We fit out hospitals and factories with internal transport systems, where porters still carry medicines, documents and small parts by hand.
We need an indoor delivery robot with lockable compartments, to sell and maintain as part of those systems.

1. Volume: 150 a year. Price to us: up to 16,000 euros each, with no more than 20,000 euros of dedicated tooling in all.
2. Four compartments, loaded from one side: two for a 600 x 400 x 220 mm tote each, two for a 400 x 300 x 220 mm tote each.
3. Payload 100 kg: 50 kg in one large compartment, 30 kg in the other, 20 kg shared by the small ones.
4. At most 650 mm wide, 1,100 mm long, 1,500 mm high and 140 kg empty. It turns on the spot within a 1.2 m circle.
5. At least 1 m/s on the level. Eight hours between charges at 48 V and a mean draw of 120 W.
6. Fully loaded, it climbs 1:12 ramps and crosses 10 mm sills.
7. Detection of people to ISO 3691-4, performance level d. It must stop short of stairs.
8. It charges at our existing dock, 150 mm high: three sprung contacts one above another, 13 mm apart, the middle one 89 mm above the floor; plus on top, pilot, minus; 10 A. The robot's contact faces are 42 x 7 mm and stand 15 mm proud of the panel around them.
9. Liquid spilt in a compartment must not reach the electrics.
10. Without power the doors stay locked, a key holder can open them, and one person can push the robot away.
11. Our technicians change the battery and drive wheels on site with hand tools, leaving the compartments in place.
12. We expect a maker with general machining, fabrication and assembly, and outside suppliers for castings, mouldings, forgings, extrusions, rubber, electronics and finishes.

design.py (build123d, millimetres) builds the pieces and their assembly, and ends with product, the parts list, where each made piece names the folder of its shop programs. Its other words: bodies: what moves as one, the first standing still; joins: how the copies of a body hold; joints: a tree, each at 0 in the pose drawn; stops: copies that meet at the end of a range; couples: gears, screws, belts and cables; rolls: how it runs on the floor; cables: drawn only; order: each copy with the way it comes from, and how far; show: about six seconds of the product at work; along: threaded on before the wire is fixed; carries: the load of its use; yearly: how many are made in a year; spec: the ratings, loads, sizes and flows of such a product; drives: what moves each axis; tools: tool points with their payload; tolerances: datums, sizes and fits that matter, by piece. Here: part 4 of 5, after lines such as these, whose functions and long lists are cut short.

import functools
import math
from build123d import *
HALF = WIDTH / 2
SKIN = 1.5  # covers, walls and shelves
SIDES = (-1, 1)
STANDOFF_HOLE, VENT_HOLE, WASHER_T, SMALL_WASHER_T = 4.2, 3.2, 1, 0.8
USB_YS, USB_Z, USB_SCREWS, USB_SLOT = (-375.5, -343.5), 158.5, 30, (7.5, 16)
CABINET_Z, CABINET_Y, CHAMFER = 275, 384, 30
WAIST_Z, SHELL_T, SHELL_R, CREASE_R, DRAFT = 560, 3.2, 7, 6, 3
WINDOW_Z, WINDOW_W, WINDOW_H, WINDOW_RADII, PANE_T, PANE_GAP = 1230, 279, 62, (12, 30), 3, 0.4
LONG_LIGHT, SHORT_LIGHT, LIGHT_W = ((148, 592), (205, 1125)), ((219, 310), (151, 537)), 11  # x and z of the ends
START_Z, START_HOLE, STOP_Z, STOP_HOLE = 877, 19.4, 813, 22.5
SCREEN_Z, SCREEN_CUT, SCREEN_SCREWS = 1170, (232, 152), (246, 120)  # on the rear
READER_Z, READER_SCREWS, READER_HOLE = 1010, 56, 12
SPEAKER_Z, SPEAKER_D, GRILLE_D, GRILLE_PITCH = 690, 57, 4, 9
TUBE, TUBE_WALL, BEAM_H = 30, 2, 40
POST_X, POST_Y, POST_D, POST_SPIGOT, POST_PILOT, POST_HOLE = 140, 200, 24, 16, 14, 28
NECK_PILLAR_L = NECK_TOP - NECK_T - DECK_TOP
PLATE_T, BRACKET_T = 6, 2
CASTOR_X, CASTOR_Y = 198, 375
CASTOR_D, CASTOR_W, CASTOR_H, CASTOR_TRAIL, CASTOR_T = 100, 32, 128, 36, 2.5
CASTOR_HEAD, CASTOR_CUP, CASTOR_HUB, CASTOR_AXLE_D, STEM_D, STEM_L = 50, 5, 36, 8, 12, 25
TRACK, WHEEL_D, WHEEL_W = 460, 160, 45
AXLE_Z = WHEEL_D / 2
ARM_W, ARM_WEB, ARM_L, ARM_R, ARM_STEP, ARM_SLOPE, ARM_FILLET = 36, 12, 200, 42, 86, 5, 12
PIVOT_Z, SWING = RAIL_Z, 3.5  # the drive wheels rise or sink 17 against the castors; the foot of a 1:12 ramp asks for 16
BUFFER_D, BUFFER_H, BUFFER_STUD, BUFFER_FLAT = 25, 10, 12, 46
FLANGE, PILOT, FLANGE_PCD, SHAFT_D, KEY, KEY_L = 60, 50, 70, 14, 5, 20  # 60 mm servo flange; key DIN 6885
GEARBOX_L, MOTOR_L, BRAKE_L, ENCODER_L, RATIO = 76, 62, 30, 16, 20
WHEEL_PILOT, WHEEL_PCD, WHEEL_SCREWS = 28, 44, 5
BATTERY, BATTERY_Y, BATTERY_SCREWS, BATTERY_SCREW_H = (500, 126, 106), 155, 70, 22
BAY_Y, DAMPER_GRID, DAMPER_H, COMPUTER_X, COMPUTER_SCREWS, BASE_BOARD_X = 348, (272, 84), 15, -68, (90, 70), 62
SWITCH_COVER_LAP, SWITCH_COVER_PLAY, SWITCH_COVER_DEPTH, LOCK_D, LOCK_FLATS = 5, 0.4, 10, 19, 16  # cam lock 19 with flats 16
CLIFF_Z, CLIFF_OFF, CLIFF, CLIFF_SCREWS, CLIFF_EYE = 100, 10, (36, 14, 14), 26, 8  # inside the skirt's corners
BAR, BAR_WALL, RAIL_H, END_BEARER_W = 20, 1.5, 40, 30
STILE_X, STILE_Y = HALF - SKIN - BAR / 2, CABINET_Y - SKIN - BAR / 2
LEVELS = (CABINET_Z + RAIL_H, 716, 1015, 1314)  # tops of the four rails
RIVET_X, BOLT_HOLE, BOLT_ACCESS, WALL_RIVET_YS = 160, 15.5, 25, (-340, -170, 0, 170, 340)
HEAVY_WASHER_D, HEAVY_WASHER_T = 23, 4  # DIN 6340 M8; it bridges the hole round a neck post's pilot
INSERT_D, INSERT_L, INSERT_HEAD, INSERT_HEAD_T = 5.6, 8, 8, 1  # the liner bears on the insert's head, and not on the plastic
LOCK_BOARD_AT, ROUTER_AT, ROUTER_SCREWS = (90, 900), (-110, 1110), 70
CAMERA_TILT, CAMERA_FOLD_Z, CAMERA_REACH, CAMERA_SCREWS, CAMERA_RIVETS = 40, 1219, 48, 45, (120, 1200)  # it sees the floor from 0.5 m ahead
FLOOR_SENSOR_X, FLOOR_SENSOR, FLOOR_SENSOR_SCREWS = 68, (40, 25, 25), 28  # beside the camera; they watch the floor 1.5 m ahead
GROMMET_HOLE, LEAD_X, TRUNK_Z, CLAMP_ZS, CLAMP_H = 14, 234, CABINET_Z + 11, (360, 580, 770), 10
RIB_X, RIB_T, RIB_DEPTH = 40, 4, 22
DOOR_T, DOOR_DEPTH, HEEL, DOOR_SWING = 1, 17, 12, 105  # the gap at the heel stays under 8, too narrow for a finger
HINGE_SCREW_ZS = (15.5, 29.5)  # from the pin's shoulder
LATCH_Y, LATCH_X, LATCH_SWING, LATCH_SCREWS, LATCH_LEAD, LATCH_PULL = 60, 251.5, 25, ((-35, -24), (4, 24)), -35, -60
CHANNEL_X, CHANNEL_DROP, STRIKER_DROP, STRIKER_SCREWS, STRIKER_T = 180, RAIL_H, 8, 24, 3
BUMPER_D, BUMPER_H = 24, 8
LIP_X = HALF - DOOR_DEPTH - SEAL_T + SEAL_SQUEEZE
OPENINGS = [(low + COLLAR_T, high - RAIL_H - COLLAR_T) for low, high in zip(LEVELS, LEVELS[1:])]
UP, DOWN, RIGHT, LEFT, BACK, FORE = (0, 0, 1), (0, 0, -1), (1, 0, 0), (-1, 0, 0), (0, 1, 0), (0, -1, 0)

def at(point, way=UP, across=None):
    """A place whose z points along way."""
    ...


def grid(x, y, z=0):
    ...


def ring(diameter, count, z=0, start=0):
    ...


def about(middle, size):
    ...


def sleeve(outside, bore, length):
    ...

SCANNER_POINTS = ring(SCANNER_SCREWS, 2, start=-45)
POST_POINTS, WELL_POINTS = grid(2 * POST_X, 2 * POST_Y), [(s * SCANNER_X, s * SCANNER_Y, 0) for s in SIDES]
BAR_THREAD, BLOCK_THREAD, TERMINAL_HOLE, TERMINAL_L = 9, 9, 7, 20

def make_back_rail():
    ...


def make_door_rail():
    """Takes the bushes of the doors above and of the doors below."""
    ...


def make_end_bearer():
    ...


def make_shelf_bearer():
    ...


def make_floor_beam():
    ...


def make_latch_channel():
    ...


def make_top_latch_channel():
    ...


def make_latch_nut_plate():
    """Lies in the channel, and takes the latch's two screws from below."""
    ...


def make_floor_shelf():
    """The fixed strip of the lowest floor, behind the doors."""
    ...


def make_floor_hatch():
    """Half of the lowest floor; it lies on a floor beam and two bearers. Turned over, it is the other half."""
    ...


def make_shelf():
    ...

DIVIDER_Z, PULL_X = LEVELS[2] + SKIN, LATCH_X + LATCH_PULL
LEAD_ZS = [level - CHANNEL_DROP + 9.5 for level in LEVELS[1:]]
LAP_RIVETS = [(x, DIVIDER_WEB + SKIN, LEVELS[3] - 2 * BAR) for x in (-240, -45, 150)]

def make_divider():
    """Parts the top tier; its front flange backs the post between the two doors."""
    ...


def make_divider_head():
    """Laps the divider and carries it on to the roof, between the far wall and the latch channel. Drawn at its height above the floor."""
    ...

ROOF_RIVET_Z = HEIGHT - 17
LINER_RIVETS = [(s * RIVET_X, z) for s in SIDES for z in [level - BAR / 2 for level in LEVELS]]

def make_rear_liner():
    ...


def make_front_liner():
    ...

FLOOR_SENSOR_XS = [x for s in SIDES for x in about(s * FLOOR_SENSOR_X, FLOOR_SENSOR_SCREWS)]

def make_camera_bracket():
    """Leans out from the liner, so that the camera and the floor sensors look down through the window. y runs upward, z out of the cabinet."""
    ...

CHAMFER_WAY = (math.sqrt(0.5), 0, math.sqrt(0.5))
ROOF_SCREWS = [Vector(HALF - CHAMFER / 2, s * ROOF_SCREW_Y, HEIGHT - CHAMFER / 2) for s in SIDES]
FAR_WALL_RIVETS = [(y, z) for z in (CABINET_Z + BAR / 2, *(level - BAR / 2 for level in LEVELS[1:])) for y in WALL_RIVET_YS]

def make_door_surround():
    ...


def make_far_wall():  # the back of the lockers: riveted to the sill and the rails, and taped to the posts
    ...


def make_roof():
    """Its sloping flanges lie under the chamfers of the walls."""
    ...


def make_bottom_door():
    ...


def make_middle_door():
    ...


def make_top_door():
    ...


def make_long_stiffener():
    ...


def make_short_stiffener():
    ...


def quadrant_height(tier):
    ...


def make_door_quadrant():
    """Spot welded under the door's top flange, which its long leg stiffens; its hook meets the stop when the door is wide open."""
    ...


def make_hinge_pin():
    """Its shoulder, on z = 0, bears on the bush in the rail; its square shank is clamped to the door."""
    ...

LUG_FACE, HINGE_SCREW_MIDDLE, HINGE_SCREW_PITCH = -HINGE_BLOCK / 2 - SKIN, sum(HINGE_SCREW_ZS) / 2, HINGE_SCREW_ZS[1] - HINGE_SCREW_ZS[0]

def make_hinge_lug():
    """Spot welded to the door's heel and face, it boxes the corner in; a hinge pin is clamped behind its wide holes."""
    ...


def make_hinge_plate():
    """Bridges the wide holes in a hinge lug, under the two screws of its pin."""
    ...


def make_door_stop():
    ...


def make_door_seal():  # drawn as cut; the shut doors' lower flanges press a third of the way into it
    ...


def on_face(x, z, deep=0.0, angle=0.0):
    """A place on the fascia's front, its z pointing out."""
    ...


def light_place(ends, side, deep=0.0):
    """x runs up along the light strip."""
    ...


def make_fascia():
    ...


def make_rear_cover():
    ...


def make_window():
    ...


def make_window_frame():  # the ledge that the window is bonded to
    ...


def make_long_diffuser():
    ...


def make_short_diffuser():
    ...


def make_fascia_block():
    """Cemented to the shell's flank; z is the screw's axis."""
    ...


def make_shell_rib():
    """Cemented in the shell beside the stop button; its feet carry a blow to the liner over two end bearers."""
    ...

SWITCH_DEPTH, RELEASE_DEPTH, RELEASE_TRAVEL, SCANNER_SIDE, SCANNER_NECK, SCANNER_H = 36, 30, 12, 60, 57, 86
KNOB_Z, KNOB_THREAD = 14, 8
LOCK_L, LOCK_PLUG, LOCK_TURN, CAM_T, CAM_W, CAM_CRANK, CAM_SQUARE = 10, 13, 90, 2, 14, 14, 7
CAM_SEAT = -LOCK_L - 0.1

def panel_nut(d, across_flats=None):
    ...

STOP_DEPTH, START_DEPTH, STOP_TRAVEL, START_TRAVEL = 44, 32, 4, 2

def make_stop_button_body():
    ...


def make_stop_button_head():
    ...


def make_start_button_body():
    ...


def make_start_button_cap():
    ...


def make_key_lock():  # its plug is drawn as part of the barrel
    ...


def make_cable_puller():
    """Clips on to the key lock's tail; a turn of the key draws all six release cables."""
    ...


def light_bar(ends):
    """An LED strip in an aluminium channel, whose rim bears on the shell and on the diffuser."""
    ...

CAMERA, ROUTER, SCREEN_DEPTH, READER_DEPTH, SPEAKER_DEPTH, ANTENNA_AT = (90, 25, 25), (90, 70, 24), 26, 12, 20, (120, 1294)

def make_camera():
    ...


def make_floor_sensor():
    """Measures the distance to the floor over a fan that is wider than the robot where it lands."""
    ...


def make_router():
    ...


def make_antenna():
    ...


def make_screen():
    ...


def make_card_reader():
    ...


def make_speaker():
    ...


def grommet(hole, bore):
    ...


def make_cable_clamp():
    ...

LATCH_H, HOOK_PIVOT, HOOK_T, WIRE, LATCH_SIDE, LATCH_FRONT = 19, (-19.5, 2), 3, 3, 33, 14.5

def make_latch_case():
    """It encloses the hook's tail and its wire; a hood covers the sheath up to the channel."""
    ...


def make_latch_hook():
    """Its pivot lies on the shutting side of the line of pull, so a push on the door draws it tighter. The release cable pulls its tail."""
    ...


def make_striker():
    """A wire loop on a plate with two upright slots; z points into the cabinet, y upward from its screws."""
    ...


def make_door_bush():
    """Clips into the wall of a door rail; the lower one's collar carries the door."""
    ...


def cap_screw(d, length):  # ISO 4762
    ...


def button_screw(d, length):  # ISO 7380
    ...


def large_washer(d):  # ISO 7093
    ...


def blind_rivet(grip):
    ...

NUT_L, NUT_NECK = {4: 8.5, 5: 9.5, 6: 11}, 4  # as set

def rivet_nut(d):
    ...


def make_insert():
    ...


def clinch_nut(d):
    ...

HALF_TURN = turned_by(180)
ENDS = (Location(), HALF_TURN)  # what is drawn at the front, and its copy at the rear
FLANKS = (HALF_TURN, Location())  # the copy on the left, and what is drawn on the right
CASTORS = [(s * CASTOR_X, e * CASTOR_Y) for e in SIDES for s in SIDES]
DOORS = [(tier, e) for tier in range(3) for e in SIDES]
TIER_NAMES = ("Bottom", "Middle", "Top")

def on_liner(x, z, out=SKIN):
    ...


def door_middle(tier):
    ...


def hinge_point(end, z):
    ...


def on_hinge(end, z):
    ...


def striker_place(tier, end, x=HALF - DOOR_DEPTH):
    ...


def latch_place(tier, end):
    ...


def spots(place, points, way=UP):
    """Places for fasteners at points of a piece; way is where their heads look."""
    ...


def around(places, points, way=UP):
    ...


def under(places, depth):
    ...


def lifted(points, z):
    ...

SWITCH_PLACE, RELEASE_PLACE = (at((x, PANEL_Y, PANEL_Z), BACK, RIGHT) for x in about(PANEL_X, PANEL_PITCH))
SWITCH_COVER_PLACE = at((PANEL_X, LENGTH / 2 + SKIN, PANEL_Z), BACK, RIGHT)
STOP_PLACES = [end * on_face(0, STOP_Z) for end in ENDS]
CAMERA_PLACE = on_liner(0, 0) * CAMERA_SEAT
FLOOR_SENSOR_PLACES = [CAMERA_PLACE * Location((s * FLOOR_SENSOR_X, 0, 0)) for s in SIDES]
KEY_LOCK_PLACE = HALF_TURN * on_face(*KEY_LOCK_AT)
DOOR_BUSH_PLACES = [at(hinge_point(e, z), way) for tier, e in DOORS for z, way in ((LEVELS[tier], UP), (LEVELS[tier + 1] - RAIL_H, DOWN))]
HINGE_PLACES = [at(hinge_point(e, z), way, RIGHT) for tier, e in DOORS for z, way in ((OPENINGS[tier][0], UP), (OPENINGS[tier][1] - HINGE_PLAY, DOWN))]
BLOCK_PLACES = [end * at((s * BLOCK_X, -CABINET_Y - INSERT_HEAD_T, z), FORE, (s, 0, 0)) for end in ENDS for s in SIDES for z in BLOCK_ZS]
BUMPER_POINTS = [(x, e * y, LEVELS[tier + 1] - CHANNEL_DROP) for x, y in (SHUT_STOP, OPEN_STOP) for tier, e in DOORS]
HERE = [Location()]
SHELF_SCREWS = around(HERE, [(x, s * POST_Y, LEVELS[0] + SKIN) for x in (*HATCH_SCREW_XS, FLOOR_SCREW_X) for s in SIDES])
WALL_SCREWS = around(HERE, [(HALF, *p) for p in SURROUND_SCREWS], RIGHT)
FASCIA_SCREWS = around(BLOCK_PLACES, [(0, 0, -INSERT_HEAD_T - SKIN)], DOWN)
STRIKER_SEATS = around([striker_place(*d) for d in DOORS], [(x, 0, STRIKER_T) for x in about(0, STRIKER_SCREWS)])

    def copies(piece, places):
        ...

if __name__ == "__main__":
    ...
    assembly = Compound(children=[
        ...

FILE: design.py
        *copies(make_door_rail(), [Location((STILE_X, 0, z)) for z in LEVELS]),  # Door rail
        *copies(make_back_rail(), [Location((-STILE_X, 0, z)) for z in LEVELS[1:]]),  # Back rail
        *copies(make_end_bearer(), [end * Location((0, SKIN + END_BEARER_W / 2 - CABINET_Y, z)) for end in ENDS for z in LEVELS]),  # End bearer
        *copies(make_shelf_bearer(), [Location((0, 0, LEVELS[0])), *(Location((0, y, z)) for z in LEVELS[1:3] for y in (-POST_Y, 0, POST_Y)), at((0, 0, LEVELS[3] - BAR), DOWN, RIGHT)]),  # Shelf bearer
        *copies(make_floor_beam(), [Location((0, e * POST_Y, LEVELS[0])) for e in SIDES]),  # Floor beam
        *copies(make_latch_channel(), [Location((0, 0, z - CHANNEL_DROP)) for z in LEVELS[1:3]]),  # Latch channel
        Location((0, 0, LEVELS[3] - CHANNEL_DROP)) * make_top_latch_channel(),  # Top latch channel-1
        *copies(clinch_nut(5), around([Location((0, 0, SKIN))], BUMPER_POINTS)),  # Door stop nut
        *copies(rivet_nut(4), under(SHELF_SCREWS + WALL_SCREWS, SKIN)),  # Cabinet rivet nut
        *copies(sleeve(HEAVY_WASHER_D, 8.4, HEAVY_WASHER_T), around(HERE, lifted(POST_POINTS, CABINET_Z + TUBE_WALL))),  # Cabinet washer
        *copies(cap_screw(8, 20), around(HERE, lifted(POST_POINTS, CABINET_Z + TUBE_WALL + HEAVY_WASHER_T))),  # Cabinet bolt with thread lock
        Location((0, 0, LEVELS[0])) * make_floor_shelf(),  # Floor shelf-1
        *copies(make_floor_hatch(), [at((0, 0, LEVELS[0] + SKIN), DOWN, RIGHT), Location((0, 0, LEVELS[0]))]),  # Floor hatch
        *copies(button_screw(4, 12), SHELF_SCREWS),  # Shelf screw
        *copies(make_shelf(), [Location((0, 0, z)) for z in LEVELS[1:3]]),  # Shelf
        *copies(blind_rivet(2 * SKIN), around(HERE, [(s * RIVET_X, y, z + SKIN) for z, rows in zip(LEVELS[1:], ((-POST_Y, 0, POST_Y), (-POST_Y, POST_Y))) for y in rows for s in SIDES])),  # Shelf rivet
        Location((0, 0, DIVIDER_Z)) * make_divider(),  # Divider-1
        make_divider_head(),  # Divider head-1
        *copies(blind_rivet(2 * SKIN), around(HERE, LAP_RIVETS, BACK)),  # Divider lap rivet
        *copies(blind_rivet(3 * SKIN), around(HERE, [(s * RIVET_X, 0, DIVIDER_Z + SKIN) for s in SIDES])),  # Divider foot rivet
        *copies(blind_rivet(2 * SKIN), around(HERE, [(s * RIVET_X, 0, LEVELS[3] - BAR - SKIN) for s in SIDES], DOWN)),  # Divider head rivet
        on_liner(0, 0, 0) * make_front_liner(),  # Front liner-1
        HALF_TURN * on_liner(0, 0, 0) * make_rear_liner(),  # Rear liner-1
        *copies(blind_rivet(2 * SKIN), [end * on_liner(x, z) for end in ENDS for x, z in LINER_RIVETS]),  # Liner rivet
        *copies(grommet(GROMMET_HOLE, 10), [end * on_liner(x, z, 0) for end, x in zip(ENDS, (LEAD_X, -PULL_X)) for z in LEAD_ZS]),  # Grommet
        *copies(make_cable_clamp(), [end * on_liner(0, z) for end in ENDS for z in CLAMP_ZS]),  # Cable clamp
        on_liner(*ROUTER_AT) * make_router(),  # Router-1
        *copies(button_screw(3, 6), spots(on_liner(*ROUTER_AT, 0), [(x, 0, 0) for x in about(0, ROUTER_SCREWS)], DOWN)),  # Router screw
        on_liner(0, 0) * make_camera_bracket(),  # Camera bracket-1
        *copies(blind_rivet(2 * SKIN), [on_liner(x, CAMERA_RIVETS[1], 2 * SKIN) for x in about(0, CAMERA_RIVETS[0])]),  # Bracket rivet
        CAMERA_PLACE * make_camera(),  # Depth camera-1
        *copies(button_screw(3, 6), spots(CAMERA_PLACE, [(x, 0, -SKIN) for x in about(0, CAMERA_SCREWS)], DOWN)),  # Camera screw
        *copies(make_floor_sensor(), FLOOR_SENSOR_PLACES),  # Floor sensor
        *copies(button_screw(3, 6), spots(CAMERA_PLACE, [(x, 0, -SKIN) for x in FLOOR_SENSOR_XS], DOWN)),  # Floor sensor screw

        *copies(make_latch_case(), [latch_place(*d) for d in DOORS]),  # Latch case
        *copies(make_latch_hook(), [latch_place(*d) for d in DOORS]),  # Latch hook
        *copies(make_latch_nut_plate(), under([latch_place(*d) for d in DOORS], -SKIN)),  # Latch nut plate
        *copies(button_screw(4, 25), around([latch_place(*d) for d in DOORS], lifted(LATCH_SCREWS, -LATCH_H), DOWN)),  # Latch screw with thread lock
        *copies(make_door_stop(), around(HERE, BUMPER_POINTS, DOWN)),  # Door stop
        *copies(button_screw(5, 12), around([Location((0, 0, -BUMPER_H))], BUMPER_POINTS, DOWN)),  # Door stop screw with nylon patch
        *copies(make_door_seal(), [Location((LIP_X, 0, z + 1)) for z in LEVELS[:3]]),  # Door seal
        *copies(make_bottom_door(), [on_hinge(e, door_middle(0)) for e in SIDES]),  # Bottom door
        *copies(make_middle_door(), [on_hinge(e, door_middle(1)) for e in SIDES]),  # Middle door
        *copies(make_top_door(), [on_hinge(e, door_middle(2)) for e in SIDES]),  # Top door
        *copies(make_door_quadrant(), [on_hinge(e, quadrant_height(tier)) for tier, e in DOORS]),  # Door quadrant
        *copies(make_long_stiffener(), [striker_place(*d, HALF - DOOR_T) for d in DOORS[:2]]),  # Long stiffener
        *copies(make_short_stiffener(), [striker_place(*d, HALF - DOOR_T) for d in DOORS[2:]]),  # Short stiffener
        *copies(clinch_nut(3), around([striker_place(*d) for d in DOORS], [(x, 0, -SKIN) for x in about(0, STRIKER_SCREWS)], DOWN)),  # Striker nut
        *copies(make_striker(), [striker_place(*d) for d in DOORS]),  # Striker
        *copies(large_washer(3), STRIKER_SEATS),  # Striker washer
        *copies(button_screw(3, 8), under(STRIKER_SEATS, -SMALL_WASHER_T)),  # Striker screw with thread lock
        *copies(make_door_bush(), DOOR_BUSH_PLACES),  # Door bush
        *copies(make_hinge_pin(), HINGE_PLACES),  # Hinge pin
        *copies(make_hinge_lug(), [on_hinge(e, z - s * HINGE_SCREW_MIDDLE) for tier, e in DOORS for s, z in zip(SIDES, OPENINGS[tier])]),  # Hinge lug
        *copies(make_hinge_plate(), [p * at((LUG_FACE, 0, HINGE_SCREW_MIDDLE), LEFT, UP) for p in HINGE_PLACES]),  # Hinge plate
        *copies(button_screw(4, 12), around(HINGE_PLACES, [(LUG_FACE - BRACKET_T, 0, z) for z in HINGE_SCREW_ZS], LEFT)),  # Hinge screw with thread lock

        make_roof(),  # Roof-1
        *copies(clinch_nut(4), around(FLANKS, [p - Vector(CHAMFER_WAY) * 2 * SKIN for p in ROOF_SCREWS], -Vector(CHAMFER_WAY))),  # Roof nut
        *copies(blind_rivet(2 * SKIN), [end * on_liner(s * RIVET_X, ROOF_RIVET_Z) for end in ENDS for s in SIDES]),  # Roof rivet
        make_door_surround(),  # Door surround-1
        HALF_TURN * make_far_wall(),  # Far wall-1
        *copies(blind_rivet(2 * SKIN), spots(HALF_TURN, [(HALF, *p) for p in FAR_WALL_RIVETS], RIGHT)),  # Wall rivet
        *copies(button_screw(4, 12), WALL_SCREWS),  # Wall screw
        *copies(button_screw(4, 8), around(FLANKS, ROOF_SCREWS, CHAMFER_WAY)),  # Roof screw
        make_fascia(),  # Fascia-1
        HALF_TURN * make_rear_cover(),  # Rear cover-1
        *copies(make_fascia_block(), BLOCK_PLACES),  # Fascia block
        *copies(make_shell_rib(), [end * Location((s * RIB_X, 0, 0)) for end in ENDS for s in SIDES]),  # Shell rib
        *copies(make_insert(), around(BLOCK_PLACES, [(0, 0, 0)], DOWN)),  # Block insert
        *copies(large_washer(4), FASCIA_SCREWS),  # Fascia washer
        *copies(button_screw(4, 10), under(FASCIA_SCREWS, -WASHER_T)),  # Fascia screw with nylon patch
        on_face(0, WINDOW_Z, SHELL_T) * make_window(),  # Window-1
        on_face(0, WINDOW_Z, SHELL_T) * make_window_frame(),  # Window frame-1
        *copies(make_long_diffuser(), [light_place(LONG_LIGHT, s, SHELL_T) for s in SIDES]),  # Long diffuser
        *copies(make_short_diffuser(), [light_place(SHORT_LIGHT, s, SHELL_T) for s in SIDES]),  # Short diffuser
        *copies(light_bar(LONG_LIGHT), [light_place(LONG_LIGHT, s, SHELL_T) for s in SIDES]),  # Long light bar
        *copies(light_bar(SHORT_LIGHT), [light_place(SHORT_LIGHT, s, SHELL_T) for s in SIDES]),  # Short light bar
        *copies(make_antenna(), [on_face(s * ANTENNA_AT[0], ANTENNA_AT[1], SHELL_T) for s in SIDES]),  # Antenna
        on_face(0, START_Z) * make_start_button_body(),  # Start button body-1
        on_face(0, START_Z) * make_start_button_cap(),  # Start button cap-1
        on_face(0, START_Z, SHELL_T + 4) * panel_nut(19),  # Start button nut-1
        *copies(make_stop_button_body(), STOP_PLACES),  # Emergency stop body
        *copies(make_stop_button_head(), STOP_PLACES),  # Emergency stop button
        *copies(panel_nut(22), [p * Location((0, 0, -SHELL_T - 4)) for p in STOP_PLACES]),  # Emergency stop nut
        HALF_TURN * on_face(0, SCREEN_Z) * make_screen(),  # Touch screen-1
        HALF_TURN * on_face(0, READER_Z) * make_card_reader(),  # Card reader-1
        *copies(button_screw(3, 8), spots(HALF_TURN * on_face(0, SCREEN_Z, SHELL_T), grid(*SCREEN_SCREWS), DOWN)
                + spots(HALF_TURN * on_face(0, READER_Z, SHELL_T), [(x, 0, 0) for x in about(0, READER_SCREWS)], DOWN)),  # Panel screw
        HALF_TURN * on_face(0, SPEAKER_Z, SHELL_T) * make_speaker(),  # Speaker-1
        KEY_LOCK_PLACE * make_key_lock(),  # Key lock-1
        KEY_LOCK_PLACE * Location((0, 0, -SHELL_T - 4)) * panel_nut(19),  # Key lock nut-1
        KEY_LOCK_PLACE * make_cable_puller(),  # Cable puller-1
    ])


# ---------------------------------------------------------------- The product

STEEL, SHEET, ALU, ALU_SHEET = "mild steel S235", "steel DC01", "aluminium 6061-T6", "aluminium 5052-H32"
WHITE, BLACK, FRAME_GREY = "#e8e8e6 paint", "#1c1c1e plastic", "#55585c paint"


def made(names, material, finish):
    return {name: {"folder": name.lower().replace(" ", "_"), "material": material, "finish": finish} for name in names.split(", ")}


def standard(names, size, **more):
    return {name: {"bought": size, **more} for name in names.split(", ")}


def unit(what, material, finish, grams, *threads):
    return {"bought": what, "material": material, "finish": finish, "grams": grams, **({"threads": [t for group in threads for t in group]} if threads else {})}


def threaded(points, d, depth, way=UP, male=False, pitch=None):
    ends = [(Vector(p), Vector(p) + Vector(way) * depth) for p in points]
    return [{"male": male, "d": d, "pitch": pitch or {3: 0.5, 4: 0.7, 5: 0.8, 6: 1, 8: 1.25, 12: 1.75}[d], "from": list(a), "to": list(b)} for a, b in ends]


def barrel_thread(d, pitch, top=-0.5, length=13):
    return threaded([(0, 0, top)], d, length, DOWN, True, pitch)


def nut_thread(d, pitch):
    return threaded([(0, 0, 0)], d, 4, pitch=pitch)


def some(name, *numbers):
    return [f"{name}-{k}" for k in numbers]


def every(name, count, first=1):
    return some(name, *range(first, first + count))


def share(name, count, index):
    """The copies that belong to one of several like groups; index counts from 1."""
    return every(name, count, count * (index - 1) + 1)


CASTOR = "swivel castor, stem or bolt hole 100 x 32, M12 x 25, 80 kg"
GEARBOX = "planetary gearbox 60 mm, two stages, 20:1, 40 N m, sealed"
MOTOR = "brushless servo motor 48 V 200 W, 0.64 N m at 3000 rpm, 60 mm flange, with 24 V spring brake 1.3 N m with hand release, and 2500-line encoder"
SCANNER = "safety laser scanner 60 x 60 x 86, 270 degrees, protective fields to 4 m, PL b, safe outputs, 24 V 4 W, Ethernet"
SONAR = "twin ultrasonic safety sensor 24 V 1 W, to 2 m, two self-tested channels with safe outputs, clip-in"
LATCH = "solenoid hook latch 12 V 0.6 A with state switch, sprung ejector and enclosed release by cable"
STOP = "emergency stop button 22 mm, 27 mm head, twist release, 2 NC"
START = "start button 19 mm, momentary, white cap 18 mm, 24 V 5 A"
ISOLATOR = "rotary main switch 60 V 40 A, 22 mm panel mount"
SOCKET = "charging socket 60 V 15 A with pilot contact and rubber cap, 30 mm panel mount"
RELEASE = "locking pull knob for two Bowden cables, with position switch 24 V 1 A, 22 mm panel mount"
COVER_LOCK = "cam lock 19 x 10, quarter turn, two-ended offset cam 60, keyed alike"
KEY_LOCK = "key-operated release for six Bowden cables, 19 mm barrel"
CONNECTOR = "rectangular connector, 40 poles, 10 A, sealed panel socket and latching plug"

pieces = {
    **made("Side rail, End member, Spine, Tie member, Stop member, Cross member, Upright, Deck beam, Neck post, Front bridge, Rear bridge, Switch panel", STEEL, FRAME_GREY),
    **made("Castor bracket, Cheek, Floor plate, Battery tray, Fan plate, Scanner bracket", STEEL, FRAME_GREY),
    **made("Pivot shaft", "structural steel S355", FRAME_GREY),
    **made("Cabinet post, Sill, Door rail, Back rail, End bearer, Shelf bearer, Floor beam, Latch channel, Top latch channel", STEEL, "#b9bbbd paint"),
    **made("Rocker, Hub, Wheel rim", ALU, "aluminium"),
    **made("Axle", "steel C45", "blackened steel"),
    **made("Bearing spacer, Hinge pin", "free-cutting steel 11SMnPb30", "zinc steel"),
    **made("Tyre", "rubber NR", "dark grey rubber"),
    **made("Levelling sleeve", "rubber NR", "black rubber"),
    **made("Scanner seal, Post seal, Upstand", "rubber EPDM", "black rubber"),
    **made("Lid gasket", "foam", "black foam"),  # closed-cell EPDM
    **made("Door stop", "acetal (POM)", "white plastic"),
    **made("Battery clamp, Contact bracket, Hinge plate", SHEET, "zinc steel"),
    **made("Latch nut plate", STEEL, "zinc steel"),
    **made("Door quadrant", STEEL, WHITE),
    **made("Electronics tray, Levelling plate, Deck, Floor shelf, Floor hatch, Shelf, Divider, Front liner, Rear liner, Camera bracket", ALU_SHEET, "aluminium"),
    **made("Divider head, Service lid, Lid frame", ALU_SHEET, "aluminium"),
    **made("Contact block", "acetal (POM)", "#9a9a9a plastic"),
    **made("Contact bar", "copper", "nickel"),
    **made("Front skirt, Rear skirt, Skirt tab, Skirt bracket, Side cover, Bottom door, Middle door, Top door, Long stiffener, Short stiffener, Hinge lug", SHEET, WHITE),
    **made("Cliff bracket, Switch cover", SHEET, WHITE),
    **made("Door surround, Far wall, Roof", ALU_SHEET, WHITE),
    **made("End strip", SHEET, "#1c1c1e paint"),
    **made("Shoulder cap, Shoulder flank, Window frame", "ABS", BLACK),
    **made("Side strip", SHEET, "#e8621c paint"),
    **made("Neck cover", "ABS", "#0c0c0e plastic"),
    **made("Air filter, Door seal", "foam", "dark grey foam"),
    **made("Fascia, Rear cover, Fascia block, Shell rib", "ABS", "#e8e8e6 plastic"),
    **made("Window", "acrylic", "#3c3e42 plastic"),
    **made("Long diffuser, Short diffuser", "acrylic", "#e2fbff plastic"),
    **made("IO board, Power board", "FR4", "green"),

    "Castor head": unit(CASTOR, "zinc steel", "zinc steel", 82, threaded([(0, 0, 0)], STEM_D, STEM_L, male=True)),  # the front ones are screwed into the rockers with thread lock
    "Castor fork": unit(CASTOR, "zinc steel", "zinc steel", 155),
    "Castor wheel": unit(CASTOR, "rubber", "dark grey rubber", 230),
    "Pivot bush": unit("flanged plain bush 20 x 23 x 16.5, flange 30, plastic", "filled pa6 with solid lubricant", "dark grey plastic", 3),
    "Bump buffer": unit("rubber stop buffer 25 x 10, one stud M6 x 12", "rubber", "black rubber", 14, threaded([(0, 0, 0)], 6, BUFFER_STUD, DOWN, True)),
    "Axle circlip": unit("shaft circlip DIN 471 25 x 1.2, groove 23.9 x 1.3", "spring steel", "blackened steel", 1.9),
    "Hub circlip": unit("bore circlip DIN 472 47 x 1.75, groove 49.5 x 1.85", "spring steel", "blackened steel", 6),
    "Key": unit("parallel key DIN 6885 A 5 x 5 x 20", "steel C45", "steel", 4),
    "Gearbox case": unit(GEARBOX, "steel", "blackened steel", 720, threaded(ring(FLANGE_PCD, 4, 0, 45), 5, 8, DOWN), threaded(ring(FLANGE_PCD, 4, -GEARBOX_L, 45), 5, 12)),
    "Gearbox output": unit(GEARBOX, "steel", "steel", 330),
    "Gearbox input": unit(GEARBOX, "steel", "steel", 150),
    "Motor stator": unit(MOTOR, "aluminium", "black paint", 700),
    "Motor rotor": unit(MOTOR, "steel", "steel", 330),
    "Motor brake": unit(MOTOR, "steel", "aluminium", 380),
    "Motor encoder": unit(MOTOR, "pa6", "black plastic", 70),
    **{name: {**unit(f"blind rivet nut M{d}, reduced head, sheet 0.5-3, steel", "mild steel", "zinc steel", grams, threaded([(0, 0, -NUT_NECK)], d, NUT_L[d] - NUT_NECK, DOWN)), "set": True}
       for name, d, grams in (("Cover rivet nut", 4, 1.2), ("Cabinet rivet nut", 4, 1.2), ("Frame rivet nut", 5, 1.8), ("Buffer rivet nut", 6, 3.4))},
    "Pivot washer": unit("large washer ISO 7094 M8, 28 x 3", "mild steel", "zinc steel", 13),
    "Clamp washer": unit("large washer ISO 7093 M5, 15 x 1", "mild steel", "zinc steel", 1.2),
    **{name: unit("large washer ISO 7093 M4, 12 x 1", "mild steel", "zinc steel", 0.8) for name in ("Cover washer", "Fascia washer")},
    "Striker washer": unit("large washer ISO 7093 M3, 9 x 0.8", "mild steel", "zinc steel", 0.35),
    "Block insert": unit("headed heat-set insert M4 x 8, knurled, for hole 5.6, head 8 x 1", "brass", "brass", 1.2, threaded([(0, 0, INSERT_HEAD_T)], 4, INSERT_HEAD_T + INSERT_L, DOWN)),
    "Cabinet washer": unit("heavy washer DIN 6340 M8, 23 x 4, hardened and tempered to 350 HV", "steel C45", "blackened steel", 11),
    "Battery": unit("LiFePO4 battery pack 48 V 24 Ah with protection board, thermistor and switched charge port", "steel", "#27466e paint", 11500,
                    *(threaded([(s * BATTERY[0] / 2, y, BATTERY_SCREW_H) for y in about(0, BATTERY_SCREWS / 2)], 5, 10, (-s, 0, 0)) for s in SIDES)),
    "Servo drive": unit("two-channel servo drive 48 V, 2 x 15 A peak, CAN, safe torque off, brake and encoder outputs", "aluminium", "black paint", 560),
    "Contactor": unit("DC contactor 60 V 50 A with mirror contact, coil 24 V 2 W with suppressor", "pa6", "black plastic", 150),
    "Precharge resistor": unit("aluminium-clad resistor 47 ohm 50 W", "aluminium", "aluminium", 30),
    "Main fuse": unit("MIDI fuse 58 V 30 A in covered holder", "pa6", "red plastic", 45),
    "Charge fuse": unit("blade fuse 58 V 15 A in covered holder", "pa6", "red plastic", 40),
    "Converter 24 V": unit("DC-DC converter 48 V to 24 V 5 A, potted", "aluminium", "aluminium", 240),
    "Converter 12 V": unit("DC-DC converter 48 V to 12 V 8 A, potted", "aluminium", "aluminium", 240),
    "Safety controller": unit("two-channel safety controller 24 V 5 W with speed monitor and safe outputs of 2 A", "pa6", "yellow plastic", 320),
    "Computer": unit("fanless industrial computer 24 V 25 W", "aluminium", "dark grey paint", 620, threaded(grid(*COMPUTER_SCREWS), 3, 6)),
    "Inertial sensor": unit("inertial sensor, six axes, USB 5 V", "aluminium", "red paint", 20),
    "Fan": unit("axial fan 60 x 60 x 15, 24 V 1.5 W, 28 m3/h", "pbt", "black plastic", 35),
    "Main switch": unit(ISOLATOR, "pa6", "red plastic", 80, barrel_thread(22, 1.5, 8, 10)),
    "Main switch nut": unit(ISOLATOR, "pa6", "black plastic", 2, nut_thread(22, 1.5)),
    "Brake release body": unit(RELEASE, "zinc", "dark grey paint", 110, barrel_thread(22, 1.5, 8, 10)),
    "Brake release rod": unit(RELEASE, "steel", "steel", 20, threaded([(0, 0, KNOB_Z)], 8, KNOB_THREAD, male=True)),
    "Brake release knob": unit(RELEASE, "pa6", "yellow plastic", 8, threaded([(0, 0, KNOB_Z)], 8, KNOB_THREAD)),
    "Brake release nut": unit(RELEASE, "brass", "nickel", 6, nut_thread(22, 1.5)),
    "Cliff sensor": unit("infrared cliff sensor 24 V 0.5 W, 20 to 200 mm, switching output", "ABS", "black plastic", 12, threaded([(x, 0, 0) for x in about(0, CLIFF_SCREWS)], 3, 6)),
    "Floor sensor": unit("time-of-flight floor sensor 24 V 2 W, fan of 30 degrees, 0.3 to 4 m, self-tested, with two safe outputs", "aluminium", "black paint", 45,
                         threaded([(x, 0, 0) for x in about(0, FLOOR_SENSOR_SCREWS)], 3, 6)),
    "Cover lock barrel": unit(COVER_LOCK, "zinc", "chrome", 14, barrel_thread(LOCK_D, 1, length=LOCK_L - 1)),
    "Cover lock plug": unit(COVER_LOCK, "zinc", "chrome", 10, threaded([(0, 0, CAM_SEAT - CAM_T + 0.2)], 5, 8.3)),
    "Cover lock cam": unit(COVER_LOCK, "zinc steel", "zinc steel", 15),
    "Cover lock nut": unit(COVER_LOCK, "zinc steel", "zinc steel", 4, nut_thread(LOCK_D, 1)),
    "Trunk socket": unit(CONNECTOR, "pa6", "grey plastic", 55),
    "Trunk plug": unit(CONNECTOR, "pa6", "grey plastic", 70),
    "Laser scanner base": unit(SCANNER, "aluminium", "dark grey paint", 180, threaded(SCANNER_POINTS, 3, 6)),
    "Laser scanner": unit(SCANNER, "PC", "black plastic", 70),
    "Tray damper": unit("rubber buffer mount 15 x 15 M4, stud 6 mm and tapped hole", "rubber", "black rubber", 6,
                        threaded([(0, 0, 0)], 4, 6, DOWN, True), threaded([(0, 0, DAMPER_H)], 4, 6, DOWN)),
    **{name: unit(f"male-female hexagon standoff M{d} x {length} + {2 * d}", "brass", "brass", grams, threaded([(0, 0, 0)], d, 2 * d, DOWN, True), threaded([(0, 0, length)], d, 3 * d, DOWN))
       for name, d, length, grams in (("Neck pillar", 4, NECK_PILLAR_L, 8), ("Terminal post", 3, TERMINAL_L, 4))},
    "Sonar": unit(SONAR, "ABS", "#b4b4b4 plastic", 30),
    "Sonar ring": unit(SONAR, "silicone", "black rubber", 0.5),
    "Charging socket": unit(SOCKET, "pa6", "#161618 plastic", 42, barrel_thread(30, 1.5)),
    "Charging socket cap": unit(SOCKET, "rubber", "#48484a rubber", 3),
    "Charging socket nut": unit(SOCKET, "pa6", "black plastic", 3, nut_thread(30, 1.5)),
    "USB socket": unit("USB A panel socket with lead, screws 30 apart", "PVC", "black plastic", 15, threaded([(x, 0, -SKIN) for x in about(0, USB_SCREWS)], 3, 7, DOWN)),
    "Grommet": unit("rubber grommet, hole 14, bore 10, panel 1.5", "rubber", "black rubber", 1),
    "Cable clamp": unit("self-adhesive flat cable clamp, 46 wide, with sprung lid", "pa6", "grey plastic", 5),
    "Router": unit("Wi-Fi and 4G router 12 V 4 W", "aluminium", "dark grey paint", 160, threaded([(x, 0, 0) for x in about(0, ROUTER_SCREWS)], 3, 6)),
    "Antenna": unit("self-adhesive antenna, Wi-Fi and 4G", "ABS", "black plastic", 6),
    "Depth camera": unit("depth camera 90 x 25 x 25, USB 5 V 3 W", "aluminium", "aluminium", 75, threaded([(x, 0, 0) for x in about(0, CAMERA_SCREWS)], 3, 6)),
    "Latch case": unit(LATCH, "zinc steel", "blackened steel", 150),
    "Latch hook": unit(LATCH, "hardened steel", "zinc steel", 12),
    "Striker": unit("wire loop striker on slotted 3 mm plate, 3 mm wire", "zinc steel", "zinc steel", 28),
    "Door bush": unit("clip-in flanged plain bush 6 x 8, flange 12, for 1.5 mm sheet", "acetal (POM)", "dark grey plastic", 0.3),
    "Key lock": unit(KEY_LOCK, "zinc", "chrome", 45, barrel_thread(19, 1)),
    "Key lock nut": unit(KEY_LOCK, "zinc steel", "zinc steel", 5, nut_thread(19, 1)),
    "Cable puller": unit(KEY_LOCK, "pa6", "black plastic", 40),
    "Long light bar": unit("LED light bar 12 V 4 W, 560 long, aluminium channel", "aluminium", "aluminium", 80),
    "Short light bar": unit("LED light bar 12 V 2 W, 260 long, aluminium channel", "aluminium", "aluminium", 38),
    "Start button body": unit(START, "stainless steel", "stainless steel", 18, barrel_thread(19, 1)),
    "Start button cap": unit(START, "PC", "white plastic", 1),
    "Start button nut": unit(START, "brass", "nickel", 4, nut_thread(19, 1)),
    "Emergency stop body": unit(STOP, "zinc", "#4a4a4c paint", 45, barrel_thread(22, 1.5)),
    "Emergency stop button": unit(STOP, "pa6", "#a8282a plastic", 7),
    "Emergency stop nut": unit(STOP, "pa6", "grey plastic", 3, nut_thread(22, 1.5)),
    "Touch screen": unit("touch screen 10.1 inch, 12 V 6 W, panel mount, with USB hub", "ABS", "black plastic", 620, threaded(grid(*SCREEN_SCREWS), 3, 6)),
    "Card reader": unit("RFID and code reader, USB 5 V 1 W", "ABS", "black plastic", 50, threaded([(x, 0, 0) for x in about(0, READER_SCREWS)], 3, 6)),
    "Speaker": unit("speaker 57 mm, 8 ohm 2 W", "steel", "black paint", 45),

    **standard("Bearing outer ring, Bearing inner ring", "BEARING 6005"),
    **standard("Cabinet bolt with thread lock, Pivot screw with thread lock", "ISO4762 M8x20"), **standard("Castor nut", "ISO7040 M12"),
    **standard("Hub screw with thread lock", "ISO4762 M5x25"), **standard("Motor screw with thread lock", "ISO4762 M5x16"), **standard("Bar screw", "ISO4762 M3x20"),
    **standard("Wheel screw with thread lock", "ISO10642 M6x12"),
    **standard("Clamp screw, Bracket screw, Deck screw", "ISO7380 M5x16"), **standard("Door stop screw with nylon patch", "ISO7380 M5x12"), **standard("Battery screw", "ISO7380 M5x10"),
    **standard("Cam screw with thread lock", "ISO7380 M5x8"),
    **standard("Unit screw with thread lock, Shoulder screw with nylon patch", "ISO7380 M4x8"), **standard("Skirt screw, Shelf screw, Hinge screw with thread lock", "ISO7380 M4x12"),
    **standard("Cover screw, Wall screw", "ISO7380 M4x12", finish="blackened steel"), **standard("Roof screw", "ISO7380 M4x8", finish="blackened steel"),
    **standard("Tray screw", "ISO7380 M4x6"), **standard("Block screw, Fascia screw with nylon patch, Lid screw with nylon patch", "ISO7380 M4x10"), **standard("Trunk screw with nylon patch", "ISO7380 M4x16"),
    **standard("Fan screw, Levelling screw with nylon patch", "ISO7380 M4x20"),
    **standard("Latch screw with thread lock", "ISO7380 M4x25"),
    **standard("Computer screw, Board screw, Inertial unit screw, Router screw, Camera screw, Terminal screw, Cliff sensor screw, Floor sensor screw", "ISO7380 M3x6"),
    **standard("USB screw", "ISO7380 M3x6", finish="blackened steel"), **standard("Levelling plate screw, Panel screw, Striker screw with thread lock", "ISO7380 M3x8"),
    **standard("Board standoff", "STANDOFF M3x10"),
    **standard("Striker nut", "CLINCH M3"), **standard("Roof nut, Unit nut, Fan nut", "CLINCH M4"), **standard("Door stop nut", "CLINCH M5"),
    **standard("Shelf rivet, Divider head rivet, Divider lap rivet, Liner rivet, Bracket rivet, Roof rivet, Wall rivet", "aluminium blind rivet 4 x 7, set in 3", material="aluminium", finish="aluminium", grams=0.6, set=True),
    **standard("Divider foot rivet", "aluminium blind rivet 4 x 8, set in 4.5", material="aluminium", finish="aluminium", grams=0.7, set=True),
}

bodies, joints, stops, couples, drives, joins = {"chassis": []}, [], [], [], [], []


def join(kind, first, others):
    joins.extend([first, other, kind] for other in others)


def hinge(name, on, point, axis, members, **more):
    bodies[name] = members
    joints.append({"name": name, "type": "hinge", "on": on, "moves": name, "at": list(point), "axis": list(axis), **more})


def slide(name, members, place, way, travel, **more):
    """It moves out of its panel, or with way = -1 into it."""
    bodies[name] = members
    joints.append({"name": name, "type": "slide", "on": "chassis", "moves": name, "at": list(place.position), "axis": list(Plane(place).z_dir * way), "range": [0, travel], **more})


def door_name(k):
    return f"{TIER_NAMES[(k - 1) // 2]} door-{(k - 1) % 2 + 1}"


def stiffener_name(k):
    return f"Long stiffener-{k}" if k <= 2 else f"Short stiffener-{k - 2}"


def stop_nuts(tier_number):
    return share("Door stop nut", 2, tier_number) + share("Door stop nut", 2, tier_number + 3)


SHELVES, CHANNELS = ("Floor shelf-1", "Shelf-1", "Shelf-2"), ("Latch channel-1", "Latch channel-2", "Top latch channel-1")

for k, (side, hand) in enumerate(zip(SIDES, ("left", "right")), 1):
    arm, wheel, rotor, centre = f"{hand} rocker", f"{hand} wheel", f"{hand} rotor", (side * TRACK / 2, 0, AXLE_Z)
    hinge(arm, "chassis", (side * CASTOR_X, -ARM_L, PIVOT_Z), RIGHT,
          [f"{n}-{k}" for n in ("Rocker", "Hub", "Hub circlip", "Gearbox case", "Motor stator", "Motor brake", "Motor encoder", "Castor head")]
          + some("Pivot bush", k, k + 2) + some("Bearing outer ring", k, k + 2) + share("Hub screw with thread lock", 4, k) + share("Motor screw with thread lock", 4, k), range=[-SWING, SWING])
    hinge(wheel, arm, centre, RIGHT, [f"{n}-{k}" for n in ("Axle", "Axle circlip", "Bearing spacer", "Wheel rim", "Tyre", "Gearbox output", "Key")]
          + some("Bearing inner ring", k, k + 2) + share("Wheel screw with thread lock", WHEEL_SCREWS, k))
    hinge(rotor, arm, centre, RIGHT, [f"Motor rotor-{k}", f"Gearbox input-{k}"])
    couples.append({"follows": rotor, "drive": wheel, "ratio": RATIO, "between": [f"Gearbox input-{k}", f"Gearbox output-{k}"], "unit": True})
    drives.append({"joint": wheel, "by": [f"Motor stator-{k}", f"Motor rotor-{k}"], "rated": 11, "peak": 25, "speed": 860, "brake": True})
    stops += [{"joint": arm, "at": angle, "between": [f"Rocker-{k}", f"Bump buffer-{n}"]} for angle, n in ((SWING, k), (-SWING, k + 2))]
    join("press", f"Rocker-{k}", some("Pivot bush", k, k + 2))
    for clip, seat in (("Hub circlip", "Hub"), ("Axle circlip", "Axle")):
        join("snap", f"{seat}-{k}", [f"{clip}-{k}"])
    join("overmould", f"Tyre-{k}", [f"Wheel rim-{k}"])

for k, (x, y) in enumerate(CASTORS, 1):
    hinge(f"castor swivel {k}", ("left rocker", "right rocker", "chassis", "chassis")[k - 1], (x, y, CASTOR_H), UP, [f"Castor fork-{k}"])
    hinge(f"castor wheel {k}", f"castor swivel {k}", (x, y + CASTOR_TRAIL, CASTOR_D / 2), RIGHT, [f"Castor wheel-{k}"])

for k, (tier, end) in enumerate(DOORS, 1):
    hinge(f"latch {k}", "chassis", (latch_place(tier, end) * Location(HOOK_PIVOT)).position, DOWN, [f"Latch hook-{k}"], range=[0, LATCH_SWING])
    hinge(f"door {k}", "chassis", hinge_point(end, door_middle(tier)), (0, 0, end),
          [door_name(k), stiffener_name(k), *(f"{n}-{k}" for n in ("Door quadrant", "Striker")), *share("Striker nut", 2, k), *share("Striker washer", 2, k), *share("Striker screw with thread lock", 2, k),
           *share("Hinge lug", 2, k), *share("Hinge pin", 2, k), *share("Hinge plate", 2, k), *share("Hinge screw with thread lock", 4, k)],
          range=[0, DOOR_SWING], after={f"latch {k}": LATCH_SWING}, holds_by=[f"Latch hook-{k}", f"Striker-{k}"])
    drives.append({"joint": f"latch {k}", "by": [f"Latch case-{k}", f"Latch hook-{k}"], "rated": 0.1, "peak": 0.2, "speed": 250})
    stops += [{"joint": f"door {k}", "at": 0, "between": [door_name(k), f"Door stop-{k}"]},
              {"joint": f"door {k}", "at": DOOR_SWING, "between": [f"Door quadrant-{k}", f"Door stop-{k + 6}"]}]
    join("weld", door_name(k), [stiffener_name(k), f"Door quadrant-{k}", *share("Hinge lug", 2, k)])  # spot welds
    for rail, bush in enumerate(share("Door bush", 2, k), tier + 1):
        join("snap", f"Door rail-{rail}", [bush])
    join("press", stiffener_name(k), share("Striker nut", 2, k))  # clinched, as are all nuts and standoffs in sheet

slide("start", ["Start button cap-1"], on_face(0, START_Z), -1, START_TRAVEL)
for k, name in enumerate(("front stop", "rear stop"), 1):
    slide(name, [f"Emergency stop button-{k}"], STOP_PLACES[k - 1], -1, STOP_TRAVEL)
COVER_OFF = 40
slide("switch cover", ["Switch cover-1", "Cover lock barrel-1", "Cover lock nut-1"], SWITCH_COVER_PLACE, 1, COVER_OFF,
      comes_out=True, after={"cover lock": LOCK_TURN}, holds_by=["Cover lock cam-1", "Rear skirt-1"])
hinge("cover lock", "switch cover", SWITCH_COVER_PLACE.position, BACK, ["Cover lock plug-1", "Cover lock cam-1", "Cam screw with thread lock-1"], range=[0, LOCK_TURN])
slide("brake release", ["Brake release rod-1", "Brake release knob-1"], RELEASE_PLACE, 1, RELEASE_TRAVEL, after={"cover lock": LOCK_TURN, "switch cover": COVER_OFF})

BRIDGES, FLOOR_NUTS, BRIDGE_NUTS = ("Front bridge-1", "Rear bridge-1"), every("Unit nut", 14), (every("Unit nut", 4, 15), every("Unit nut", 8, 19) + every("Board standoff", 6, 13))
for k in (1, 2):  # MIG welds of the two frames; spot welds and bonds of the covers
    lower_member = ("Tie member-1", "Cross member-3")[k - 1]
    join("weld", f"Side rail-{k}", ["Cross member-3", f"Upright-{k + 2}", "Battery tray-1"])
    join("weld", f"Cross member-{k}", [*share("Upright", 2, k), *every("Deck beam", 2), f"Scanner bracket-{k}"])
    join("weld", f"Spine-{k}", [f"End member-{k}", lower_member])
    join("weld", BRIDGES[k - 1], [f"End member-{k}", lower_member])
    join("weld", f"Deck beam-{k}", share("Neck post", 2, k))
    join("weld", f"Cheek-{k}", [f"Deck beam-{k}", "Tie member-1", "Pivot shaft-1", "Floor plate-1"])
    join("weld", f"Stop member-{k}", [f"Deck beam-{k}", f"Cheek-{k}"])
    join("weld", f"Castor bracket-{k}", ["Cross member-2"])
    join("weld", f"Fan plate-{k}", [f"Upright-{k}"])
    join("press", f"Scanner seal-{k}", [f"Laser scanner base-{k}"])
    join("snap", f"Trunk socket-{k}", [f"Trunk plug-{k}"])
    join("weld", ("Sill-1", "Door rail-1")[k - 1], [*share("Cabinet post", 2, k), *every("Floor beam", 2), "Shelf bearer-1"])
    skirt, shell = ("Front skirt-1", "Rear skirt-1")[k - 1], ("Fascia-1", "Rear cover-1")[k - 1]
    join("weld", skirt, [*share("Skirt tab", 2, k), f"Skirt bracket-{k}", *share("Cliff bracket", 2, k)])
    join("glue", skirt, [f"End strip-{k}"])
    join("snap", skirt, share("Sonar", 2, k))
    join("glue", f"Side cover-{k}", [f"Side strip-{k}", f"Air filter-{k}"])
    join("glue", shell, share("Fascia block", 6, k) + share("Shell rib", 2, k))
    join("glue", ("Front liner-1", "Rear liner-1")[k - 1], share("Cable clamp", 3, k))
    join("snap", ("Front liner-1", "Rear liner-1")[k - 1], share("Grommet", 3, k))
    join("press", f"Fan plate-{k}", share("Fan nut", 4, k))
    join("press", BRIDGES[k - 1], BRIDGE_NUTS[k - 1])
    for length in ("Long", "Short"):
        join("glue", f"{length} light bar-{k}", ["Fascia-1", f"{length} diffuser-{k}"])
join("weld", "Floor plate-1", ["Tie member-1"])
join("weld", "Switch panel-1", ["Rear bridge-1"])
join("press", "Floor plate-1", FLOOR_NUTS)
for k, bearers in enumerate((every("Shelf bearer", 3, 2), every("Shelf bearer", 3, 5), ["Shelf bearer-8"]), 1):
    join("weld", f"Back rail-{k}", every("Cabinet post", 2) + bearers)
    join("weld", f"Door rail-{k + 1}", every("Cabinet post", 2, 3) + bearers + [CHANNELS[k - 1]])
    join("weld", CHANNELS[k - 1], bearers + some("End bearer", k + 1, k + 5))  # tacks
    join("press", CHANNELS[k - 1], stop_nuts(k))
    join("glue", f"Door seal-{k}", [SHELVES[k - 1]])
for k in range(1, 5):
    join("weld", f"Cabinet post-{k}", share("End bearer", 4, 2 - k % 2))
    join("press", f"Post seal-{k}", [f"Neck post-{k}"])
for k in range(1, 13):
    join("press", f"Fascia block-{k}", [f"Block insert-{k}"])  # knurled, and set with heat
join("press", "Electronics tray-1", every("Board standoff", 6))
join("press", "Front liner-1", every("Board standoff", 6, 7))
join("glue", "Upstand-1", every("Shoulder cap", 2) + every("Shoulder flank", 2))
join("glue", "Neck cover-1", ["Lid frame-1", "Lid gasket-1"])
join("press", "Charging socket-1", ["Charging socket cap-1"])
join("press", "Roof-1", every("Roof nut", 4))
join("glue", "Door surround-1", ["Cabinet post-3", *every("Door rail", 4)])
join("glue", "Far wall-1", every("Cabinet post", 2))
join("glue", "Window frame-1", ["Fascia-1", "Window-1"])
join("glue", "Fascia-1", every("Antenna", 2))
join("glue", "Rear cover-1", ["Speaker-1"])


def put(names, way=None, travel=40):
    return {"put": [names] if isinstance(names, str) else names, **({"from": list(way), "travel": travel} if way else {})}


def led(names, *moves):
    return {"put": [names] if isinstance(names, str) else names, "path": [list(m) for m in moves]}


def group(name, *steps):
    return {"group": name, "steps": list(steps)}


def with_nuts(name, sheet, nuts, way):
    return group(name, put(sheet), put(nuts, way, 8))


def frame_steps():
    steps = [with_nuts("floor plate", "Floor plate-1", FLOOR_NUTS, DOWN)]
    for k, s in enumerate(SIDES, 1):
        steps += [group(f"bridge {k}", put(BRIDGES[k - 1]), put(BRIDGE_NUTS[k - 1], DOWN, 12)), with_nuts(f"fan plate {k}", f"Fan plate-{k}", share("Fan nut", 4, k), (-s, 0, 0)),
                  group(f"deck beam {k}", put(f"Deck beam-{k}"), put(share("Neck post", 2, k), UP, 50))]
    return steps + [
        put("Tie member-1"), put("Cheek-1", LEFT), put("Cheek-2", RIGHT), put("Pivot shaft-1", RIGHT, 440), put("@floor plate", UP, 140),
        put("Spine-1", FORE), put("End member-1", FORE), put("@bridge 1", UP, 60), put(["@deck beam 1", "@deck beam 2"], UP), put(every("Stop member", 2), BACK),
        put("Cross member-1", FORE), put("Cross member-2", BACK), put(some("Upright", 1, 3), LEFT), put(some("Upright", 2, 4), RIGHT),
        put(every("Side rail", 2), DOWN), put("Cross member-3", DOWN), put("Battery tray-1", RIGHT, 580), put("Spine-2", BACK), put("End member-2", BACK),
        put("@bridge 2", BACK, 200), put("Switch panel-1", UP), put(every("Castor bracket", 2), BACK), put(every("Scanner bracket", 2), UP),
        put("@fan plate 1", LEFT), put("@fan plate 2", RIGHT),
        put(every("Cover rivet nut", 4), LEFT, 15), put(every("Cover rivet nut", 4, 5), RIGHT, 15), put(every("Cover rivet nut", 4, 9), DOWN, 15),
        put(every("Frame rivet nut", 10), UP, 160), put(every("Frame rivet nut", 2, 11), FORE, 15),
        put(every("Buffer rivet nut", 4), DOWN, 15), put(every("Bump buffer", 4), DOWN, 15)]


def castor_steps():
    return [*(put([f"Castor {part}-{k}" for part in ("head", "fork", "wheel")], DOWN, 130) for k in range(1, 5)), put(every("Castor nut", 2), UP, 25)]


def drive_steps(k, side):
    out, inward = (side, 0, 0), (-side, 0, 0)
    one = lambda name: f"{name}-{k}"
    return [
        group(f"hub {k}", put(one("Hub")), put([one("Bearing outer ring"), one("Bearing inner ring")], out), put(one("Bearing spacer"), out),
              put([f"Bearing outer ring-{k + 2}", f"Bearing inner ring-{k + 2}"], out), put(one("Hub circlip"), out, 10), put(one("Axle"), out, 45), put(one("Axle circlip"), inward, 10)),
        group(f"gearbox {k}", put([one("Gearbox case"), one("Gearbox output"), one("Gearbox input")]), put(one("Key"), BACK),
              put([one(f"Motor {part}") for part in ("stator", "rotor", "brake", "encoder")], inward), put(share("Motor screw with thread lock", 4, k), inward, 110)),
        group(f"wheel {k}", put(one("Wheel rim")), {"put": [one("Tyre")], "in_place": "poured"}),  # pressed and cured in a mould
        group(f"drive {k}", put(one("Rocker")), put(one("Pivot bush"), out, 20), put(f"Pivot bush-{k + 2}", inward, 20), put(f"@hub {k}", out), put(f"@gearbox {k}", inward, 70),
              put(share("Hub screw with thread lock", 4, k), out)),
        led(f"@drive {k}", (40 * side, 0, 0), (0, 0, -160)), put(one("Pivot washer"), out, 80), put(one("Pivot screw with thread lock"), out, 80),
        put(f"@wheel {k}", out, 90), put(share("Wheel screw with thread lock", WHEEL_SCREWS, k), out, 15)]


def electric_steps():
    steps = [*(led(names, (0, 0, 50), (-30 * s, 0, 0), (0, 0, 160)) for s, names in zip(SIDES, (every("Contactor", 2), ["Contactor-3", "Precharge resistor-1"]))),
             *(led(names, (0, -28, 0), (0, 0, 80)) for names in ("Main switch-1", ["Brake release body-1", "Brake release rod-1"])),
             put(["Main switch nut-1", "Brake release nut-1"], BACK, 30), put("Brake release knob-1", BACK, 12),
             put(["Servo drive-1", "Safety controller-1"], UP, 230), put(["Converter 24 V-1", "Converter 12 V-1", "Main fuse-1", "Charge fuse-1"], UP, 130),
             put(every("Unit screw with thread lock", 22), UP, 12), put("Power board-1", UP), put(every("Board screw", 6, 13), UP, 10),
             put(every("Tray damper", 4), UP, 12),
             group("tray", put("Electronics tray-1"), put(every("Board standoff", 6), DOWN, 12), put("Computer-1", UP), put(every("Computer screw", 4), DOWN, 10),
                   put("IO board-1", UP), put(every("Board screw", 6), UP, 10)),
             put("@tray", FORE, 140), put(every("Tray screw", 4), UP, 10),
             group("contact", put("Contact block-1"), put(every("Contact bar", 3), FORE, 10), put(every("Bar screw", 6), BACK, 25),
                   put(every("Terminal post", 3), BACK, 30), put(every("Terminal screw", 3), BACK, 10), put("Contact bracket-1", BACK), put(every("Block screw", 4), BACK, 15)),
             put("@contact", FORE), put(every("Clamp washer", 2, 5), FORE, 20), put(every("Bracket screw", 2), FORE, 20),
             put(every("Levelling sleeve", 6), UP, 20), put("Battery-1", RIGHT, 560)]
    for k, s in enumerate(SIDES, 1):
        out = (s, 0, 0)
        steps += [put(f"Fan-{k}", out), put(share("Fan screw", 4, k), out, 25), put(f"Battery clamp-{k}", out), put(share("Battery screw", 2, k), out, 15),
                  put(share("Clamp washer", 2, k), UP, 20), put(share("Clamp screw", 2, k), UP, 20),
                  group(f"scanner {k}", put([f"Laser scanner base-{k}", f"Laser scanner-{k}"]), put(f"Levelling plate-{k}", DOWN), put(share("Levelling plate screw", 2, k), DOWN, 12)),
                  put(f"@scanner {k}", UP, 90)]
    return steps + [put(every("Levelling screw with nylon patch", 6), UP, 25), put("Deck-1", UP, 70), put(every("Deck screw", 6), UP, 20), put("Inertial sensor-1", UP), put(every("Inertial unit screw", 2), UP, 10)]


def cover_steps():
    steps = []
    for k, (s, skirt) in enumerate(zip(SIDES, ("Front skirt-1", "Rear skirt-1")), 1):
        out, inward = (0, s, 0), (0, -s, 0)
        if s < 0:
            fittings = [put(["Charging socket-1", "Charging socket cap-1"], out), put("Charging socket nut-1", inward), put(every("USB socket", 2), LEFT), put(every("USB screw", 4), RIGHT, 10)]
        else:
            fittings = [put("Switch cover-1", out), put(["Cover lock barrel-1", "Cover lock plug-1"], out), put("Cover lock nut-1", inward), put("Cover lock cam-1", inward),
                        put("Cam screw with thread lock-1", inward)]
        steps += [group(f"skirt {k}", put(skirt), put(share("Skirt tab", 2, k), inward, 60), put(f"Skirt bracket-{k}", DOWN), put(share("Cliff bracket", 2, k), DOWN, 90), put(f"End strip-{k}", UP, 20),
                        *(put([f"Sonar-{n}", *share("Sonar ring", 2, n)], out, 25) for n in (2 * k - 1, 2 * k)),
                        put(share("Cliff sensor", 2, k), UP, 10), put(share("Cliff sensor screw", 4, k), DOWN, 10), *fittings),
                  put(f"@skirt {k}", out, 240)]
    steps += [put(every("Skirt screw", 4), DOWN, 15)]
    for k, s in enumerate(SIDES, 1):
        out = (s, 0, 0)
        steps += [group(f"side {k}", put(f"Side cover-{k}"), put(f"Side strip-{k}", out), put(f"Air filter-{k}", (-s, 0, 0))), put(f"@side {k}", out), put(share("Cover screw", 4, k), out, 15)]
    return steps + [put(every("Shoulder cap", 2) + every("Shoulder flank", 2), UP, 90), put(every("Cover washer", 14), UP, 12), put(every("Shoulder screw with nylon patch", 14), UP, 12),
                    put(every("Neck pillar", 4), UP, 12), put("Upstand-1", UP, 70),
                    group("neck", put("Neck cover-1"), put("Lid frame-1", DOWN), put("Lid gasket-1", UP, 10)), put("@neck", UP, 60), put(every("Scanner seal", 2) + every("Post seal", 4), UP),
                    put(every("Trunk socket", 2), UP), put(every("Trunk screw with nylon patch", 4), UP, 20)]
